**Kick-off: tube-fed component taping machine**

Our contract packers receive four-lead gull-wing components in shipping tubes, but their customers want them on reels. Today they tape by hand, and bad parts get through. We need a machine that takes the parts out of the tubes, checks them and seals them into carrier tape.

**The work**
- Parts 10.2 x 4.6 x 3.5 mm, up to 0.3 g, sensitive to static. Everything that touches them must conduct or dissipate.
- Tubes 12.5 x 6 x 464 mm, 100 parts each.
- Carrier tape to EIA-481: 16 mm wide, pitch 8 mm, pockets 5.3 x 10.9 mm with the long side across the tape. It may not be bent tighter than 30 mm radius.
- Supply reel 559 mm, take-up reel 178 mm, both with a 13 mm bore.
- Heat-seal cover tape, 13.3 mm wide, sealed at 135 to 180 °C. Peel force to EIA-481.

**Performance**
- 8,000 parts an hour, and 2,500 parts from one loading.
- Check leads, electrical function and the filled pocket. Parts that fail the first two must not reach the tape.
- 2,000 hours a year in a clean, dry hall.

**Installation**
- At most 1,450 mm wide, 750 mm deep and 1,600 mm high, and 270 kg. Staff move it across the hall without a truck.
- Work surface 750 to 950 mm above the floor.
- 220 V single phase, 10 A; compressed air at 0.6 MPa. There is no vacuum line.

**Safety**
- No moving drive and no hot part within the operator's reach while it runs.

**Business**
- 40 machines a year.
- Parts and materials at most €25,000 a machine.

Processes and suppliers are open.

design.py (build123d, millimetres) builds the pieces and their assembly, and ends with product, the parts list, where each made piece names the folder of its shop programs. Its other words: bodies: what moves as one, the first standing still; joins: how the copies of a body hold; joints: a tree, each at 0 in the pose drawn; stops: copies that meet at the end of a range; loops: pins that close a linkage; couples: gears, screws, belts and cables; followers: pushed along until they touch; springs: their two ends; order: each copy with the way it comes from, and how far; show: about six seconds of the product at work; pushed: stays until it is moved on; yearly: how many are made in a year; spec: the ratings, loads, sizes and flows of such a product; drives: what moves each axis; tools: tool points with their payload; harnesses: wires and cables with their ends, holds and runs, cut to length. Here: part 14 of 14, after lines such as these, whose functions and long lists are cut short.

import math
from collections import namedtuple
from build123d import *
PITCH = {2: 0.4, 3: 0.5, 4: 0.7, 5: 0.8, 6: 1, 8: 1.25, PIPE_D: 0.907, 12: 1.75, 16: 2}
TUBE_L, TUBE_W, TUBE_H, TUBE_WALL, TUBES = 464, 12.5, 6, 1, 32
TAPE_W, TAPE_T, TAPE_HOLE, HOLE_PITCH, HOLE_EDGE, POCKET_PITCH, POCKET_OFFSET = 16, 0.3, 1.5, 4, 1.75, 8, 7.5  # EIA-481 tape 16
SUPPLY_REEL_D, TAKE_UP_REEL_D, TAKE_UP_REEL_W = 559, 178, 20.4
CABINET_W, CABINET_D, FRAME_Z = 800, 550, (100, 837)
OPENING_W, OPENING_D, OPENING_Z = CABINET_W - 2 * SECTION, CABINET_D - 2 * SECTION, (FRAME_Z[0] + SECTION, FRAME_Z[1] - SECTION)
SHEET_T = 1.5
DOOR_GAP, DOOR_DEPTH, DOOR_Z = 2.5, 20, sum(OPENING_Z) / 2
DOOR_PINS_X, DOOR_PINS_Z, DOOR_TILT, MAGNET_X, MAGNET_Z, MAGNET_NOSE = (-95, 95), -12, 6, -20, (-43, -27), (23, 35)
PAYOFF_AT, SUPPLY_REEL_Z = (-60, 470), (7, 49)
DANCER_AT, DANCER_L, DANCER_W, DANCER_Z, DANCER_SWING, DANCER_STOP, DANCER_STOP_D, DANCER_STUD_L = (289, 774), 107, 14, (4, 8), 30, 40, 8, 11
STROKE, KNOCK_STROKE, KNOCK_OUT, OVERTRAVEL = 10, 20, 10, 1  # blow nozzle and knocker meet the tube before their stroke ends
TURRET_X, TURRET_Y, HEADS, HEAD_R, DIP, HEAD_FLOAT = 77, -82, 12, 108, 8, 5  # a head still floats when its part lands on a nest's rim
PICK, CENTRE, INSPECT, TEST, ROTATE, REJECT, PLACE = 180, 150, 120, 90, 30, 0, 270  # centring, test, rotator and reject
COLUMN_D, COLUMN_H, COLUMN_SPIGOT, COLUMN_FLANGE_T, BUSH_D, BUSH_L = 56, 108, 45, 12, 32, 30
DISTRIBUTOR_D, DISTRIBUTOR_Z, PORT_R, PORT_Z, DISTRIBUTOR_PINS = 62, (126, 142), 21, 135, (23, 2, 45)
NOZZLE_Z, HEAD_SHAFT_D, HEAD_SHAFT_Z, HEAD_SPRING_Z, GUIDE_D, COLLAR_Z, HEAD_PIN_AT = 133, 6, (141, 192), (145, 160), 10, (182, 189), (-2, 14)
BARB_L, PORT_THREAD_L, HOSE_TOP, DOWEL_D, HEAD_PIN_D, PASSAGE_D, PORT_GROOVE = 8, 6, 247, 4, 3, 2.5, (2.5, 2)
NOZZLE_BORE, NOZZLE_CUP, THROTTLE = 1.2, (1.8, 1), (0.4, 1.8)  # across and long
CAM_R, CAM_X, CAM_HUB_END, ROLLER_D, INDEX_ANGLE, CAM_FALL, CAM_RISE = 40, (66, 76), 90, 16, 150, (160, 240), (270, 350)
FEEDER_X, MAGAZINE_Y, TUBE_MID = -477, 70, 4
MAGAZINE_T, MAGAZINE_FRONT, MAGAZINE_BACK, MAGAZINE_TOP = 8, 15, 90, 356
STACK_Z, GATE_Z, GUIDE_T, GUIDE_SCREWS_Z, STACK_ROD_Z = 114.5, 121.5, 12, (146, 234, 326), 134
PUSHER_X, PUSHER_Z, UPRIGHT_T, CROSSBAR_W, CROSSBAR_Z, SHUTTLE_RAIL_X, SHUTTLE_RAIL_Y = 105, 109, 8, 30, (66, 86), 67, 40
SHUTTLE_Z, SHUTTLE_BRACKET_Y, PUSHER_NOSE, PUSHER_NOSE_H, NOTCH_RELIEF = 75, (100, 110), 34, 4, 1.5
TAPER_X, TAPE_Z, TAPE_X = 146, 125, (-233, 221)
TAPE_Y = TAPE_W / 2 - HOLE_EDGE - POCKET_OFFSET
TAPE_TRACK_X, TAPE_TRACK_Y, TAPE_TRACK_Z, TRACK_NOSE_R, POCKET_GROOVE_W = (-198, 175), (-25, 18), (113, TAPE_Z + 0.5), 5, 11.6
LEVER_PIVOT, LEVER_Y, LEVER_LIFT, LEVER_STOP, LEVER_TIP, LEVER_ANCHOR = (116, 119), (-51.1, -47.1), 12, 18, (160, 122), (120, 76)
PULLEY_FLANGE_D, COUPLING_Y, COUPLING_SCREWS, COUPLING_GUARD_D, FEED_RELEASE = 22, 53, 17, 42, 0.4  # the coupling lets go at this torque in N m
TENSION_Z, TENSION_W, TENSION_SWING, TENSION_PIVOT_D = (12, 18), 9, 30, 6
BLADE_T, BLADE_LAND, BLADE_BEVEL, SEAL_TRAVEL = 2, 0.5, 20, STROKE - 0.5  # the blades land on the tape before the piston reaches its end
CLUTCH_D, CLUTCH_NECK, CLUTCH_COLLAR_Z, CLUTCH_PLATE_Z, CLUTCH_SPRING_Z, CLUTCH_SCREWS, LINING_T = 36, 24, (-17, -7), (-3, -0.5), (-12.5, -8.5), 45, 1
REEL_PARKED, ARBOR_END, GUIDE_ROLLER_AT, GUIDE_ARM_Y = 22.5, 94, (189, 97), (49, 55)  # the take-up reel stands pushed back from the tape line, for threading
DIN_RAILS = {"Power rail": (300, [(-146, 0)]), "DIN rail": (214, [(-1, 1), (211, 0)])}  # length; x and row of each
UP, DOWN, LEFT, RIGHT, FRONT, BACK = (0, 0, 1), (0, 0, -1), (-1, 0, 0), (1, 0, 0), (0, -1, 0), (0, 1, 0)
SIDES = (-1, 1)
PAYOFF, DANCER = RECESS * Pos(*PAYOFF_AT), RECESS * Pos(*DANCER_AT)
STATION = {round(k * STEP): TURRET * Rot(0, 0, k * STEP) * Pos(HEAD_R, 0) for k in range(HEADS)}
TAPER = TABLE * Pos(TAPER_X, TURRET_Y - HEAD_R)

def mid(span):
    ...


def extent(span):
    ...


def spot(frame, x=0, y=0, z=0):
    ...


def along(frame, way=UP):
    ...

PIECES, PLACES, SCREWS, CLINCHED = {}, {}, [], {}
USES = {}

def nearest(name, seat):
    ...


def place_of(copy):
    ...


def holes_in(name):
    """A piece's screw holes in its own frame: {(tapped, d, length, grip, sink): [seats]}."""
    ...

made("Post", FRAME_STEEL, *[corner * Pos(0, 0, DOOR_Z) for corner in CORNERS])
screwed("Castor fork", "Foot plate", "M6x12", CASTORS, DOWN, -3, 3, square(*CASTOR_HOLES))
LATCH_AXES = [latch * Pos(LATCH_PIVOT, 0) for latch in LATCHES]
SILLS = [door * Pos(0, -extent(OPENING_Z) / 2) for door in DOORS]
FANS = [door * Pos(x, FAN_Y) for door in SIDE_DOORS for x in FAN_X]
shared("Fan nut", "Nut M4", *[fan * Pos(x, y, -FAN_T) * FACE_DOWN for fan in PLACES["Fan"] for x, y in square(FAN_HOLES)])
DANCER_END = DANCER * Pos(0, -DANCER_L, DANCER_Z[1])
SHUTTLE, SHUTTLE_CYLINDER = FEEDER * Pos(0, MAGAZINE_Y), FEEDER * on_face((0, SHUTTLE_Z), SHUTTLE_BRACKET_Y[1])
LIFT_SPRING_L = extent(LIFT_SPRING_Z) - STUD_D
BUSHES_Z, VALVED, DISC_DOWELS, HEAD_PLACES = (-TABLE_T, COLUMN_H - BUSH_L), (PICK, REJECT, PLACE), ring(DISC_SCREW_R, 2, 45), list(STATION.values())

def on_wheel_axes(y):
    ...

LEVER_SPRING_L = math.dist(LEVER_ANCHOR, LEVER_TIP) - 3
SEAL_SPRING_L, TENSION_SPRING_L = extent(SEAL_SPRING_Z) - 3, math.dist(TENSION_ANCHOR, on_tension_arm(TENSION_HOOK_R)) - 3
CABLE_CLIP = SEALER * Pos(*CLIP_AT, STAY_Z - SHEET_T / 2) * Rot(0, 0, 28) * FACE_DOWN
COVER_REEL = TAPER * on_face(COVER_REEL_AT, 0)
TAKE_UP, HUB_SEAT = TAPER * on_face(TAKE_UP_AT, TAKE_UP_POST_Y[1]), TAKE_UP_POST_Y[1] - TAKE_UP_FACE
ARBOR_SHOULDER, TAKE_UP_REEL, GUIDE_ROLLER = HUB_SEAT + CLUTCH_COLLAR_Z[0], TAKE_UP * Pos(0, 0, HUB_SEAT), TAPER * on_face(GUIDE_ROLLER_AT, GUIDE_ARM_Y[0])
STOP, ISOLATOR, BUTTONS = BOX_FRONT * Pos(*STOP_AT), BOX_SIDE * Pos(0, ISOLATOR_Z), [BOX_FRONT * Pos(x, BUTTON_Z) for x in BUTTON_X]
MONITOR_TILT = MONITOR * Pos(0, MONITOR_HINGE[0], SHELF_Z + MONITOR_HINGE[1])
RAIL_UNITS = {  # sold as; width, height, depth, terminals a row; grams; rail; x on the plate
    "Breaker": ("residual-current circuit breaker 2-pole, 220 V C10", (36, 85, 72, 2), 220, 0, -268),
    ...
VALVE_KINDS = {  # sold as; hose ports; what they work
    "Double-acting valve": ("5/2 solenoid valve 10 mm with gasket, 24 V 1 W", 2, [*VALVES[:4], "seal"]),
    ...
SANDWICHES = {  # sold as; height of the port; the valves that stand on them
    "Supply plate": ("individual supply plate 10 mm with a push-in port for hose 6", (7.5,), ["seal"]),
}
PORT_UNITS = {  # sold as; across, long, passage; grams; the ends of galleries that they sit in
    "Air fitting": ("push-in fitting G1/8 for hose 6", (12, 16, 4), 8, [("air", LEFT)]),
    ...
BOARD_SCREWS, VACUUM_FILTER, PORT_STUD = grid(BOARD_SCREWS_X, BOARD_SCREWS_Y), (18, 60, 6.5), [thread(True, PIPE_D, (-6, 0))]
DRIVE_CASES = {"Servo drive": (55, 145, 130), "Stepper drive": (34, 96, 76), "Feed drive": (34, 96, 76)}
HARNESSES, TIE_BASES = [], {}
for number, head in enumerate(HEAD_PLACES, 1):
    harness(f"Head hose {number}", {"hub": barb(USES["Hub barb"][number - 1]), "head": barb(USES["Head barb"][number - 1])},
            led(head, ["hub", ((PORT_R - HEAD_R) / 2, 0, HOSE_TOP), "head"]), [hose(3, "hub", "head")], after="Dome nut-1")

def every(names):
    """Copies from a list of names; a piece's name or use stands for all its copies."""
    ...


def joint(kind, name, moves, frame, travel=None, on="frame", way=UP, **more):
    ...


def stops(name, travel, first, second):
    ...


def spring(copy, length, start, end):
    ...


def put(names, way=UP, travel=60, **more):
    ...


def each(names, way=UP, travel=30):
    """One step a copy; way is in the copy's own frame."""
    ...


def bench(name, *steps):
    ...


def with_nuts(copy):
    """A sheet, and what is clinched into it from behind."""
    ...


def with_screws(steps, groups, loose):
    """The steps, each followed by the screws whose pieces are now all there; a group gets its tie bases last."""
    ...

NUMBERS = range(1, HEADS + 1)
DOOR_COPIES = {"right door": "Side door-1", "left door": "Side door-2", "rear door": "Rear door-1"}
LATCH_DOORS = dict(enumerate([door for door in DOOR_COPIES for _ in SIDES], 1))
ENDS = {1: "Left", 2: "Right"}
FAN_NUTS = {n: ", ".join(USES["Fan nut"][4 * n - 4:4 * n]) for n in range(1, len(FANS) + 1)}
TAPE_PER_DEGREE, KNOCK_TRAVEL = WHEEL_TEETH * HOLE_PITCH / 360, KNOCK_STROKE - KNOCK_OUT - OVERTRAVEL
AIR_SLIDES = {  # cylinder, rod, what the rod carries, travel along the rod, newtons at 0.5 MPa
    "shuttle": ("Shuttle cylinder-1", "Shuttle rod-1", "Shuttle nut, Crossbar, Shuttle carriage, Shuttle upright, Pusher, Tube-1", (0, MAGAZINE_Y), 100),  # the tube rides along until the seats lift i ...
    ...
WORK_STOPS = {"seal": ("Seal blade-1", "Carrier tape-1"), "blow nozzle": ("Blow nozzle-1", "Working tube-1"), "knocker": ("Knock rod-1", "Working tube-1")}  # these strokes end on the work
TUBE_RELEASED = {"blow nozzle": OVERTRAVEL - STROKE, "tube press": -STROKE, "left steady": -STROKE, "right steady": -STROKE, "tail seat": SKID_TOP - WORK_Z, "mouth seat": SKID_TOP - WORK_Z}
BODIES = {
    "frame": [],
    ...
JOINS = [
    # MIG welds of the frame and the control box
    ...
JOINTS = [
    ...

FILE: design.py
    joint("slide", "tube out", "working tube", PLACES["Working tube"][0], (0, MAGAZINE_Y), on="mouth seat", way=FRONT, loose=True, after=TUBE_RELEASED),
    joint("hinge", "tape feed", "feed wheel", on_wheel_axes(0)[1], way=DOWN),
    joint("hinge", "idle wheel", "idle wheel", on_wheel_axes(0)[0], way=DOWN),
    joint("slide", "tape", "tape", PLACES["Carrier tape"][0], (0, TAPE_TRACK_X[1] - TAPE_X[0]), way=RIGHT, comes_out=True),
    *[joint("hinge", f"lever {n}", f"lever {n}", place_of(f"Press lever-{n}"), (0, LEVER_LIFT)) for n in ENDS],
    *[joint("hinge", f"press roller {n}", f"press roller {n}", place_of(f"Press roller-{n}"), on=f"lever {n}") for n in ENDS],
    joint("hinge", "tension arm", "tension arm", PLACES["Tension arm"][0], (0, TENSION_SWING)),
    joint("hinge", "cover reel", "cover reel", COVER_REEL, holds_by=["Brake washer-1", "Cover sleeve-1"]),
    joint("hinge", "take-up", "take-up arbor", TAKE_UP, way=DOWN),
    joint("slide", "reel set", "clutch", TAKE_UP_REEL, (0, round(ARBOR_END - HUB_SEAT - CLUTCH_COLLAR_Z[0])), on="take-up arbor", comes_out=True, holds_by=["Ball plunger-1", "Take-up arbor-1"]),
    joint("hinge", "reel slip", "take-up reel", TAKE_UP_REEL, on="clutch", holds_by=["Clutch lining-1", "Take-up hub-1"]),
    joint("hinge", "guide roller", "guide roller", GUIDE_ROLLER, way=DOWN),
    joint("hinge", "payoff", "payoff", PAYOFF),
    joint("hinge", "dancer", "dancer", DANCER, (0, DANCER_SWING), way=DOWN, holds_by="load"),
    joint("hinge", "dancer roller", "dancer roller", DANCER_END, on="dancer"),
    # A door is tilted out at the top and then lifted off its pins
    *[joint("hinge", door, door, sill * Pos(0, 0, -2 * SHEET_T), (0, DOOR_TILT), way=RIGHT, lifts_off=True, holds_by="hand", after={f"latch {n}": 90 for n in LATCH_DOORS if LATCH_DOORS[n] == door})
      for door, sill in zip(DOOR_COPIES, SILLS)],
    *[joint("hinge", f"latch {n}", f"latch {n}", LATCH_AXES[n - 1], (0, 90), on=door, way=DOWN, holds_by=[f"Latch handle-{n}", f"Latch case-{n}"]) for n, door in LATCH_DOORS.items()],
    joint("hinge", "monitor tilt", "monitor", MONITOR_TILT, (-8, 5), way=RIGHT, holds_by=["Monitor-1", "Monitor stand-1"]),  # forward until its edge meets the foot
    joint("hinge", "isolator", "isolator", ISOLATOR, (0, 90), holds_by=["Isolator knob-1", "Isolator dial-1"]),
    joint("slide", "emergency stop", "stop button", STOP, (-4, 0), holds_by=["Stop button-1", "Stop switch-1"]),
]

DRIVES = [
    # 2.39 N m through the belt
    {"joint": "camshaft", "by": ["Servo motor-1", "Servo shaft-1"], "rated": 5.9, "peak": 17, "speed": 900, "brake": True},
    {"joint": "rotator", "by": ["Rotator motor-1", "Rotator shaft-1"], "rated": 0.3, "peak": 0.4, "speed": 1800, "brake": False},
    {"joint": "tape feed", "by": ["Feed motor-1", "Feed motor shaft-1"], "rated": 0.35, "peak": FEED_RELEASE, "speed": 360, "brake": False},  # behind the safety coupling
    {"joint": "take-up", "by": ["Take-up motor-1", "Take-up shaft-1"], "rated": 0.6, "peak": 0.8, "speed": 90, "brake": False},
    {"joint": "payoff", "by": ["Payoff motor-1", "Payoff motor shaft-1"], "rated": 2, "peak": 4, "speed": 60, "brake": False},
    *[{"joint": name, "by": [cylinder, rod], "rated": newtons, "peak": round(1.2 * newtons), "speed": 200, "brake": False} for name, (cylinder, rod, _, _, newtons) in AIR_SLIDES.items()],
]

REACHED_FROM = {  # the further way out of the screws of pieces that lie deep inside
    "Lift spool-1": [(-60, 0, 0), (-450, 0, -60)], "Payoff coupling-1": [(0, 0, 30)], "Mounting plate-1": [(0, -60, 30), (CABINET_W, 0, 0)],
    "Feed coupling-1": [(0, 0, 25)], **{f"Wheel guard-{n}": [(0, 0, -50), (0, -80, 0)] for n in ENDS},
    "Union arm-1": [(0, -28, 0), (400, 0, -30)], "Vacuum pump-1": [(0, 0, 160)], "Computer-1": [(0, 0, 70)], "Box shell-1": [(0, 40, 0), (-12, 0, 0)],
    **{copy: [(0, 0, -25), tuple(along(place_of(copy), (0, 0, 60)))] for copy in every("Door magnet")},
}
ORDER = [
    # Frame
    bench("left floor", *with_nuts("Left floor-1")), bench("right floor", *with_nuts("Right floor-1")),
    bench("frame", put("Bottom rail-1"), put("Front sill, Rear sill"), put("Middle rail"), put("Bottom rail-2"), *each("Rail cap", FRONT), put("Foot plate", DOWN),
          put("@left floor"), put("@right floor"), put("Earth stud-6, Earth stud-7, Earth stud-8, Earth stud-9"),
          put("Post"), put("Top rail"), put("Cross rail"), *each("Rail plug", FRONT, 50), *each("Door strip", UP, 60), put("Liner", UP, 700)),
    put("@frame"), bench("box", put("Box shell"), put("Box floor", BACK, 150), put("Earth stud-2"), put("Box strip", BACK), put("Box top")),
    *[step for n in range(1, 5) for step in (put(f"Castor fork-{n}, Castor wheel-{n}", DOWN), bench(f"foot {n}", put(f"Levelling foot-{n}"), put(f"Foot nut-{n}", UP, 70)), put(f"@foot {n}", DOWN))],
    put("Grommet, Air inlet"), put("Bulkhead nut-1", path=[[0, 0, -25], [60, 60, 0]]), put("Mains inlet", BACK),
    bench("table", put("Table"), put("Earth stud-4", DOWN), put("Table dowel"), put("Port bush, Tape shoe", DOWN)), put("@table"),
    # Drive
    bench("lift", put("Lift bracket"), put("Lift rail, Lift carriage", LEFT), put("Lift spring post-1", FRONT),
          bench("fork", put("Lift fork"), *each("Cam roller-2, Cam roller-3", UP, 12), put("Lift slide", RIGHT), put("Cam roller-1", LEFT), put("Lift spring post-2", RIGHT)),
          put("@fork", LEFT), put("Lift spring", path=[[-9.5, 0, 0], [0, -40, 0]])),
    bench("spool", put("Lift spool"), *[put(f"Ball bushing-{n}", UP, 70) for n in ENDS]),
    bench("indexer", put("Indexer case, Indexer input, Indexer output"), put("Indexer dowel", DOWN)),
    bench("drive", put("Drive base"), put("@indexer"), put("Guard back", LEFT),
          put("Key-1, Key-2", BACK, 20), put("Cam pulley", LEFT), put("Lift cam", RIGHT, 80), put("Home flag", RIGHT),
          put("Servo bracket"), put("Servo motor, Servo shaft", RIGHT), put("Servo key", BACK, 20), put("Servo pulley", LEFT), put("Drive belt", in_place="wound"),
          put("Drive plate"), put("Drive pin, Pilot bush"), put("@spool"), put("@lift", RIGHT, 150), put("Lift washer"), put("Slot sensor-1", BACK), put("Encoder", RIGHT), put("Drive pillar"), put("Drive guard", LEFT)),
    put("@drive", path=[[0, 0, -80], [500, 0, 0]]),
    bench("column", put("Turret column"), put("Spindle bush-1", DOWN), put("Bush spacer", UP, 100), put("Spindle bush-2"), put("Distributor pin")),
    put("@column"), put("Turret spindle", UP, 410), put("Union rotor, Union body", DOWN), put("Union arm", DOWN, 190), put("Bulkhead nut-2", DOWN),
    bench("distributor", put("Distributor"), put("Spindle seal")), put("Distributor spring", UP, 110), put("@distributor", UP, 90), *each("Port barb", UP, 10), put("Key-3", RIGHT, 20),
    # Stations
    bench("test post", put("Station post-2")), put("@test post"), put("Station post-1"), put("Centring nest, Test socket"), put("Test pin"),
    bench("rotator nest", put("Rotator nest"), *each("Origin vane")),
    bench("rotator", put("Rotator stand"), put("Rotator motor, Rotator shaft", DOWN, 30), put("@rotator nest"), *each("Origin sensor", DOWN)), put("@rotator"), put("Reject cup"),
    bench("camera", put("Camera bed"), put("Mirror block"), put("Mirror"), put("Lead light"), put("Camera riser"), put("Lead camera"), put("Camera hood", UP, 80)),
    put("Camera bracket"), put("Hood side"), put("@camera"),
    # Feeder and infeed
    bench("shuttle", put("Crossbar"), *each("Shuttle upright", RIGHT)),
    *[bench(f"seat {n}", put(f"Guided cylinder-{n}, Guided rod-{n}"), put(f"Seat bracket-{n}", BACK), put(f"Seat shim-{n}"), put(seat)) for n, seat in ((1, "Tail seat"), (2, "Mouth seat"))],
    bench("left post", put("Left magazine post"), put("Front tube guide, Rear tube guide", RIGHT), put("Stack rod", RIGHT), put("Guided cylinder-3, Guided rod-3", FRONT), put("Press pad", DOWN)),
    bench("mouth", put("Mouth bracket"), put("Tube mouth", DOWN)),
    bench("right post", put("Right magazine post"), put("Right tube guide, Narrow tube guide", LEFT), put("Sensor bar", FRONT),
            put("@mouth", FRONT), put("Cable bush", BACK, 20), put("Tube sensor", FRONT), put("Knock cylinder, Knock rod", FRONT)),
    bench("blower", put("Small cylinder-3, Small rod-3"), put("Rod nut", RIGHT), put("Blow nozzle", RIGHT), put("Blow barb")),
    bench("feeder", put("Feeder deck"), *[put(f"Shuttle rail-{n}, Shuttle carriage-{n}", DOWN) for n in ENDS], put("Feeder leg", DOWN), put("Feeder gusset", DOWN),
          *[put(f"Small cylinder-{n}, Small rod-{n}", DOWN) for n in ENDS], put("Steady"), put("@shuttle", DOWN), put("Shuttle bracket", DOWN),
          put("Shuttle cylinder, Shuttle rod", BACK, 70), put("Shuttle nut", FRONT, 15), put("@seat 1", DOWN), put("@seat 2", DOWN), put("Skid, End rest"), put("Pusher"),
          put("Blow riser"), put("@blower"), put("Working tube"), put("@left post"), put("@right post"),
          *each("shuttle throttle, tail seat throttle, mouth seat throttle, tube press throttle", UP, 10), put("Blow regulator"), put("Left bin, Right bin", FRONT), put("Feeder plate", DOWN)),
    put("@feeder"),
    bench("nest stand", put("Nest stand")), put("@nest stand"), bench("vibrator", put("Vibrator")), put("@vibrator"), put("Track shim"), put("Track carrier"), bench("infeed", put("Infeed track"), put("Bonding stud", BACK)),
    *[put(piece, path=[[16, 0, 0], [0, 0, 60]]) for piece in ("@infeed", "Infeed cover")],
    bench("nest", put("Pick nest"), put("Fibre head-1", BACK), put("Nest cover")), put("@nest"),
    put("Escapement cylinder, Escapement rod", FRONT, 30), put("Escapement finger"),
    # Tape track
    bench("sealer foot", put("Sealer base"), put("Sealer dowel"), put("Sealer rib")), put("@sealer foot"),
    *[bench(f"wheel {n}", put(shaft), put(f"Pin wheel-{n}", FRONT), put(f"Feed pulley-{n}", FRONT), put(f"Wheel bearing outer-{n}, Wheel bearing inner-{n}", FRONT),
            put(f"Wheel bearing outer-{n + 2}, Wheel bearing inner-{n + 2}", BACK)) for n, shaft in ((1, "Idle shaft"), (2, "Feed shaft"))],
    *[bench(f"lever {n}", put(f"Press axle-{n}"), put(f"Press roller-{n}", BACK), put(f"Roller clip-{n}", LEFT, 10), put(f"Press lever-{n}", FRONT), put(f"Lever hub-{n}, Lever spring post-{n}", FRONT)) for n in ENDS],
    bench("track", put("Taper base"), put("Stand dowel"), put("Track stand"), put("Track dowel"), put("Tape chute", LEFT), put("@wheel 1"), put("@wheel 2"), put("Left rear plate, Right rear plate", BACK)),
    bench("tape track", put("Tape track"), put("Tape sensor", DOWN)),
    bench("trough", put("Belt trough"), put("Jockey roller", FRONT), put("Jockey nut", BACK)),
    put("@track"), put("@tape track"), put("Wheel guard", path=[[0, 0, -22], [0, -80, 0]]), put("@trough", FRONT), put("Feed belt", in_place="wound"),
    put("Left front plate, Right front plate", FRONT), put("Anchor post", FRONT), put("Carrier tape"), put("Track cover"), put("Lamp holder"), put("Pocket lamp"), put("Belt guard", FRONT),
    put("@lever 1"), put("@lever 2"), put("Lever pivot, Lever stop", FRONT),
    *[put(f"Lever spring-{n}", path=[[side * 8, 0, -7], [0, -40, 0]]) for n, side in zip(ENDS, SIDES)],
    # Turret
    bench("disc", put("Turret hub"), put("Disc dowel"), put("Turret disc"), put("Disc ring"), put("Head guide"), put("Head pin"), put("Head spring", DOWN), put("Head shaft", DOWN),
          put("Head collar"), put("Nozzle", DOWN), put("Head barb, Hub barb")),
    put("@disc", UP, 90), put("Hub washer"), put("Dome nut"),
    # Sealer and reels
    *[bench(f"blade {n}", put(f"Heater block-{n}"), put(f"Heater-{n}", RIGHT), put(f"Thermocouple-{n}", RIGHT), put(f"Seal blade-{n}", DOWN)) for n in ENDS],
    bench("hot end", put("Blade carrier"), put("Carrier dowel"), put("Insulator", DOWN), put("@blade 1", DOWN), put("@blade 2", DOWN)),
    bench("cable stay", put("Cable stay"), put(nearest("Clinch nut M3", CABLE_CLIP), UP, 15), put("Cable clip", DOWN)),
    bench("seal head", put("Guided cylinder-4, Guided rod-4"), put("seal throttle", RIGHT), put("Seal slide", DOWN), put("@hot end", DOWN),
          *[put(f"Cut-out-{n}", path=[[0, -side * 4.5, 0], [side * 40, 0, 0]]) for n, side in zip(ENDS, SIDES)], put("Seal hood", path=[[0, 0, 18], [0, -60, 0]]), put("Seal spring post-2", RIGHT)),
    bench("tension arm", put("Tension arm"), put("Tension pin", FRONT), put("Lever spring post-4", BACK)),
    bench("sealer", put("Sealer mast"), put("Lay pin, Tension stop, Lever spring post-3, Seal spring post-1", FRONT), put("Lay pin nut, Cover sensor", BACK),
          put("Seal rail, Seal carriage", FRONT), put("Seal spacer", FRONT),
          put("@seal head", FRONT), put("Seal spring", path=[[0, 8, 0], [40, 0, 0]]), put("Camera plate", FRONT), put("Camera ring", DOWN),
          put("Pocket camera", UP, 30), put("Tape guide", FRONT), put("@tension arm", FRONT), put("Tension pivot", FRONT), put("Tension spring", (-0.44, 0, 0.9), 30),
          put("Reel arm", BACK), put("Cover sleeve", FRONT), put("Cover bush-1", BACK), put("Cover bush-2", FRONT)),
    put("@sealer", UP, 250), put("@cable stay", RIGHT, 20), put("Feed coupling", BACK), put("Coupling guard, Motor spacer", BACK), put("Feed motor, Feed motor shaft", BACK, 30), put("Motor stay", RIGHT),
    bench("cover hub", put("Cover hub"), put("Cover axle", BACK), put("Rear cover disc", BACK, 90), put("Brake washer", BACK)),
    put("@cover hub", FRONT), put("Thrust washer", BACK, 40), put("Brake spring", BACK, 40), put("Brake nut", BACK, 20),
    put("Cover tape", FRONT), put("Front cover disc", FRONT), put("Cover knob", FRONT),
    bench("winder", put("Take-up motor, Take-up shaft"), put("Take-up arbor", FRONT)),
    bench("take-up", put("Take-up base"), put("Take-up post"), put("@winder", BACK, ARBOR_END + 10)),
    put("@take-up"), put("Guide arm", FRONT, 15), put("Guide roller", FRONT), put("Guide axle", FRONT, 80),
    bench("clutch", put("Clutch collar"), put("Key pin", DOWN),
          *[put(piece, FRONT) for piece in ("Clutch lining-1", "Take-up hub", "Reel pin-4", "Clutch lining-2", "Clutch plate")], put("Clutch spring", BACK)),
    put("@clutch", FRONT, 90), put("Ball plunger"), put("Take-up reel", FRONT, 80), put("Reel keeper", FRONT),
    # Payoff
    bench("payoff", put("Payoff housing"), put("Payoff bearing outer-2, Payoff bearing inner-2", FRONT), put("Outer spacer, Inner spacer", FRONT), put("Payoff bearing outer-1, Payoff bearing inner-1", FRONT)),
    put("@payoff", BACK), put("Payoff spindle", FRONT, 80), put("Payoff coupling", BACK), put("Payoff motor, Payoff motor shaft", BACK, 30),
    bench("dancer", put("Dancer arm"), put("Dancer hub, Dancer roller", FRONT), put("Dancer axle", FRONT, 100)),
    put("Dancer stop, Dancer sensor, Dancer spacer", FRONT), put("@dancer", FRONT), put("Dancer pivot", FRONT), put("Lock nut M5-1", BACK, 20),
    bench("reel clamp", put("Clamp disc"), put("Reel pin-1, Reel pin-2, Reel pin-3", BACK), put("Clamp spacer", FRONT), put("Clamp hub", FRONT)), put("Supply reel", FRONT, 180), put("@reel clamp", FRONT, 130),
    # Controls
    bench("valves", put("Manifold"), *each(", ".join([*PORT_UNITS, "Vacuum filter"])), put(", ".join(SANDWICHES), BACK), put(", ".join(VALVE_KINDS), BACK)),
    put("@valves", BACK), put("Filter set, Dump valve", BACK),
    bench("switchgear", *with_nuts("Mounting plate-1"), put("Earth stud-1, Earth stud-3, Earth stud-5", BACK), put(", ".join([*DIN_RAILS, *DRIVE_CASES, "Duct"]), BACK),
          put("PLC", BACK), put(", ".join(unit for unit in RAIL_UNITS if unit != "PLC"), BACK), put("End stop", BACK), put("Interface board", BACK)),
    put("@switchgear", path=[[0, 0, 15], [0, 300, 0]]), put("Vacuum pump", path=[[0, 0, 25], [-300, 0, 0]]), put("Computer", path=[[0, 0, 20], [320, 0, 0]]),
    put("@box"), put("Touch screen, Touch glass", FRONT), put("Heat controller, Push button, Selector", FRONT, 80), put("Stop switch, Stop button", FRONT),
    put("Controller clip, Stop nut, Button nut", path=[[0, 80, 0], [18, 0, 0]]),
    put("Regulator", LEFT), put("Regulator nut, Gauge", RIGHT), put("Gauge nut", LEFT, 40), put("Isolator dial, Isolator knob", RIGHT), put("Isolator block", LEFT, 30),
    put("Signal lamp, Lower tier, Middle tier, Upper tier, Lamp cap"), put("Post socket"), put("Monitor post"), put("Rear post clamp", BACK),
    put("Front post clamp", FRONT), put("Monitor shelf"), put("Monitor stand, Monitor, Monitor glass"),
    # Doors
    *[put(copy, path=[[0, 0, -25], along(place_of(copy), (0, 0, 60))]) for copy in every("Door magnet")],
    put("Duct cover", path=[[0, 7, 0], [CABINET_W, 0, 0]]), put("Box lid", BACK),
    *[step for k, (door, copy) in enumerate(DOOR_COPIES.items()) for out, inward in [(along(place_of(copy)), along(place_of(copy), DOWN))] for step in (
        bench(door, *with_nuts(copy), put(f"Earth tab-{k + 1}", inward), *[fitting for n in (2 * k + 1, 2 * k + 2) for fitting in (
            put(f"Latch case-{n}, Latch handle-{n}", out), put(f"Latch tongue-{n}", inward), put(f"Tongue washer-{n}", inward),
            *([put(f"Fan-{n}", inward), put(f"Fan guard-{n}", out), put(FAN_NUTS[n], inward)] if n <= len(FANS) else []))]),
        put(f"@{door}", turn={"at": spot(place_of(copy), 0, extent(OPENING_Z) / 2, -DOOR_DEPTH / 2), "axis": along(place_of(copy), LEFT), "angle": 2}, path=[[0, 0, -15], [60 * c for c in out]]))],
    *[put(copy, UP, MAGAZINE_TOP - STACK_Z) for copy in every("Tube")],
]


def cycle(n):
    """One part: turret and tape step together, then the heads dip and the blades press."""
    turned_to = 360 * (n - 1)
    return [
        {"move": {"camshaft": turned_to + INDEX_ANGLE, "tape feed": n * POCKET_PITCH / TAPE_PER_DEGREE, "take-up": 15 * n, "cover reel": 6 * n, "payoff": 5 * n, "escapement": STROKE, "rotator": 0, "tension arm": TENSION_SWING / 2}, "seconds": 0.6},
        {"move": {"camshaft": turned_to + CAM_FALL[1], "seal": SEAL_TRAVEL, "escapement": 0, "tension arm": TENSION_SWING / 6, "knocker": KNOCK_TRAVEL}, "seconds": 0.3},
        {"move": {"camshaft": turned_to + CAM_RISE[0], "rotator": 90}, "seconds": 0.25},
        {"move": {"camshaft": turned_to + 360, "seal": 0, "knocker": 0}, "seconds": 0.3},
    ]


def tapped_threads(name):
    """The tapped holes of a bought unit."""
    return [{"male": False, "d": d, "pitch": PITCH[d], "from": spot(seat, z=-grip), "to": spot(seat, z=-length - 1)}
            for (tapped, d, length, grip, _), seats in holes_in(name).items() if tapped for seat in seats]


for name, entry in PIECES.items():
    if "grams" in entry and tapped_threads(name):
        entry["threads"] = entry.get("threads", []) + tapped_threads(name)

product = {
    "name": "Tube-fed component taping machine",
    "yearly": 40,
    "pieces": PIECES,
    "bodies": BODIES,
    "joins": JOINS,
    "joints": JOINTS,
    "stops": [
        *[stop for name, (cylinder, rod, _, travel, _) in AIR_SLIDES.items() for stop in stops(name, travel[:1] if name in WORK_STOPS else travel, rod, cylinder)],
        *[stop for name, pair in WORK_STOPS.items() for stop in stops(name, AIR_SLIDES[name][3][1:], *pair)],
        *[stop for n in NUMBERS for stop in stops(f"head {n}", [0], f"Head collar-{n}", f"Head guide-{n}")],
        *[stop for n in NUMBERS for stop in stops(f"head {n}", [HEAD_FLOAT], f"Head shaft-{n}", f"Head guide-{n}")],
        *[stop for n in ENDS for stop in stops(f"lever {n}", (0, LEVER_LIFT), f"Press lever-{n}", USES["Lever stop"][n - 1])],
        *stops("dancer", [0], "Dancer arm-1", "Dancer stop-1"), *stops("dancer", [DANCER_SWING], "Dancer arm-1", "Dancer stop-2"),
        *[stop for end, pin in zip((0, TENSION_SWING), USES["Tension stop"]) for stop in stops("tension arm", [end], "Tension arm-1", pin)],
        *[stop for n, (door, copy) in enumerate(DOOR_COPIES.items(), 1) for stop in stops(door, [0], copy, f"Door strip-{n}")],
        *stops("reel set", [0], "Clutch collar-1", "Take-up arbor-1"), *stops("emergency stop", (-4, 0), "Stop button-1", "Stop switch-1"),
    ],
    "loops": [{"between": ["lift", "turret"], "at": spot(PLACES["Union body"][0], z=-15), "axis": list(UP)}],
    "couples": [
        {"follows": "servo", "drive": "camshaft", "between": ["Servo pulley-1", "Cam pulley-1"], "belt": "Drive belt-1"},
        {"follows": "idle wheel", "drive": "tape feed", "between": ["Feed pulley-1", "Feed pulley-2"], "belt": "Feed belt-1"},
        {"follows": "tape", "drive": "tape feed", "ratio": TAPE_PER_DEGREE, "between": ["Carrier tape-1", "Pin wheel-2"]},
    ],
    "followers": [
        {"joint": "index", "between": ["Indexer output-1", "Indexer input-1"], "pushed": True},
        {"joint": "lift", "between": ["Cam roller-1", "Lift cam-1"], "toward": -1},
        {"joint": "dip", "between": ["Lift washer-1", "Cam roller-2"], "toward": -1},
        {"joint": "distributor float", "between": ["Distributor-1", "Turret hub-1"], "toward": 1},
    ],
    "springs": [
        spring("Lift spring-1", LIFT_SPRING_L, "frame", "lift"),
        spring("Distributor spring-1", DISTRIBUTOR_Z[0] + 4 - COLUMN_H, "frame", "distributor"),
        *[spring(f"Head spring-{n}", extent(HEAD_SPRING_Z), f"head {n}", "turret") for n in NUMBERS],
        *[spring(f"Lever spring-{n}", LEVER_SPRING_L, "frame", f"lever {n}") for n in ENDS],
        spring("Seal spring-1", SEAL_SPRING_L, "seal", "frame"),
        spring("Tension spring-1", TENSION_SPRING_L, "frame", "tension arm"),
    ],
    "harnesses": HARNESSES,
    "drives": DRIVES,
    "tools": [
        {"on": nearest("Nozzle", STATION[PICK]), "at": spot(STATION[PICK], z=NOZZLE_Z), "payload_kg": 0.005},
        {"on": "Pusher-1", "at": spot(SHUTTLE, -PUSHER_X, 0, STACK_Z), "payload_kg": 1.5},
        {"on": "Payoff spindle-1", "at": spot(PAYOFF, z=mid(SUPPLY_REEL_Z)), "payload_kg": 5},
        {"on": "Take-up hub-1", "at": spot(TAKE_UP_REEL, z=TAKE_UP_REEL_W / 2), "payload_kg": 0.5},
    ],
    "order": with_screws(ORDER, {}, {screw.copy: screw for screw in SCREWS})[0],

    "show": [
        {"move": {"reel set": REEL_PARKED}, "seconds": 0.4},
        *[step for n in (1, 2, 3) for step in cycle(n)],
        {"move": TUBE_RELEASED, "seconds": 0.3},
        {"move": {"shuttle": MAGAZINE_Y - PUSHER_NOSE - TUBE_W / 2}, "seconds": 0.3},
        {"move": {"shuttle": MAGAZINE_Y, "tube out": PUSHER_NOSE + TUBE_W / 2}, "seconds": 0.4},
    ],

    "spec": {
        "size": [1303, 675, 1440],
        "grams": 230000,
        "volts": 220, "watts": 1500, "bar": 6, "rpm": 150, "range_c": [120, 200],
        "hot": {"Heater-1": 200, "Heater-2": 200},
        "flows": [
            {"of": "vacuum", "bar": -0.8, "in": spot(PLACES["Vacuum filter"][0], z=VACUUM_FILTER[1] - 2), "out": spot(PLACES["Vacuum fitting"][0], z=22), "bore": 5},
            {"of": "vacuum", "bar": -0.8, "in": spot(PLACES["Union body"][0], z=-45), "out": spot(place_of(USES["Hub barb"][1]), z=-8), "bore": 1.2},
            {"of": "vacuum", "bar": -0.8, "in": spot(place_of(USES["Head barb"][1]), z=BARB_L - 1), "out": spot(HEAD_PLACES[1], z=NOZZLE_Z + NOZZLE_CUP[1] / 2), "bore": THROTTLE[0]},
        ],
        "mates": [
            ["Tape track-1", "tape track 16", spot(TAPER, 100, TAPE_Y, TAPE_Z), list(UP)],
            ["Take-up hub-1", "reel arbor", spot(TAKE_UP_REEL), list(FRONT)],
            ["Payoff spindle-1", "reel arbor", spot(PAYOFF, z=SUPPLY_REEL_Z[0]), list(FRONT)],
        ],
    },
}
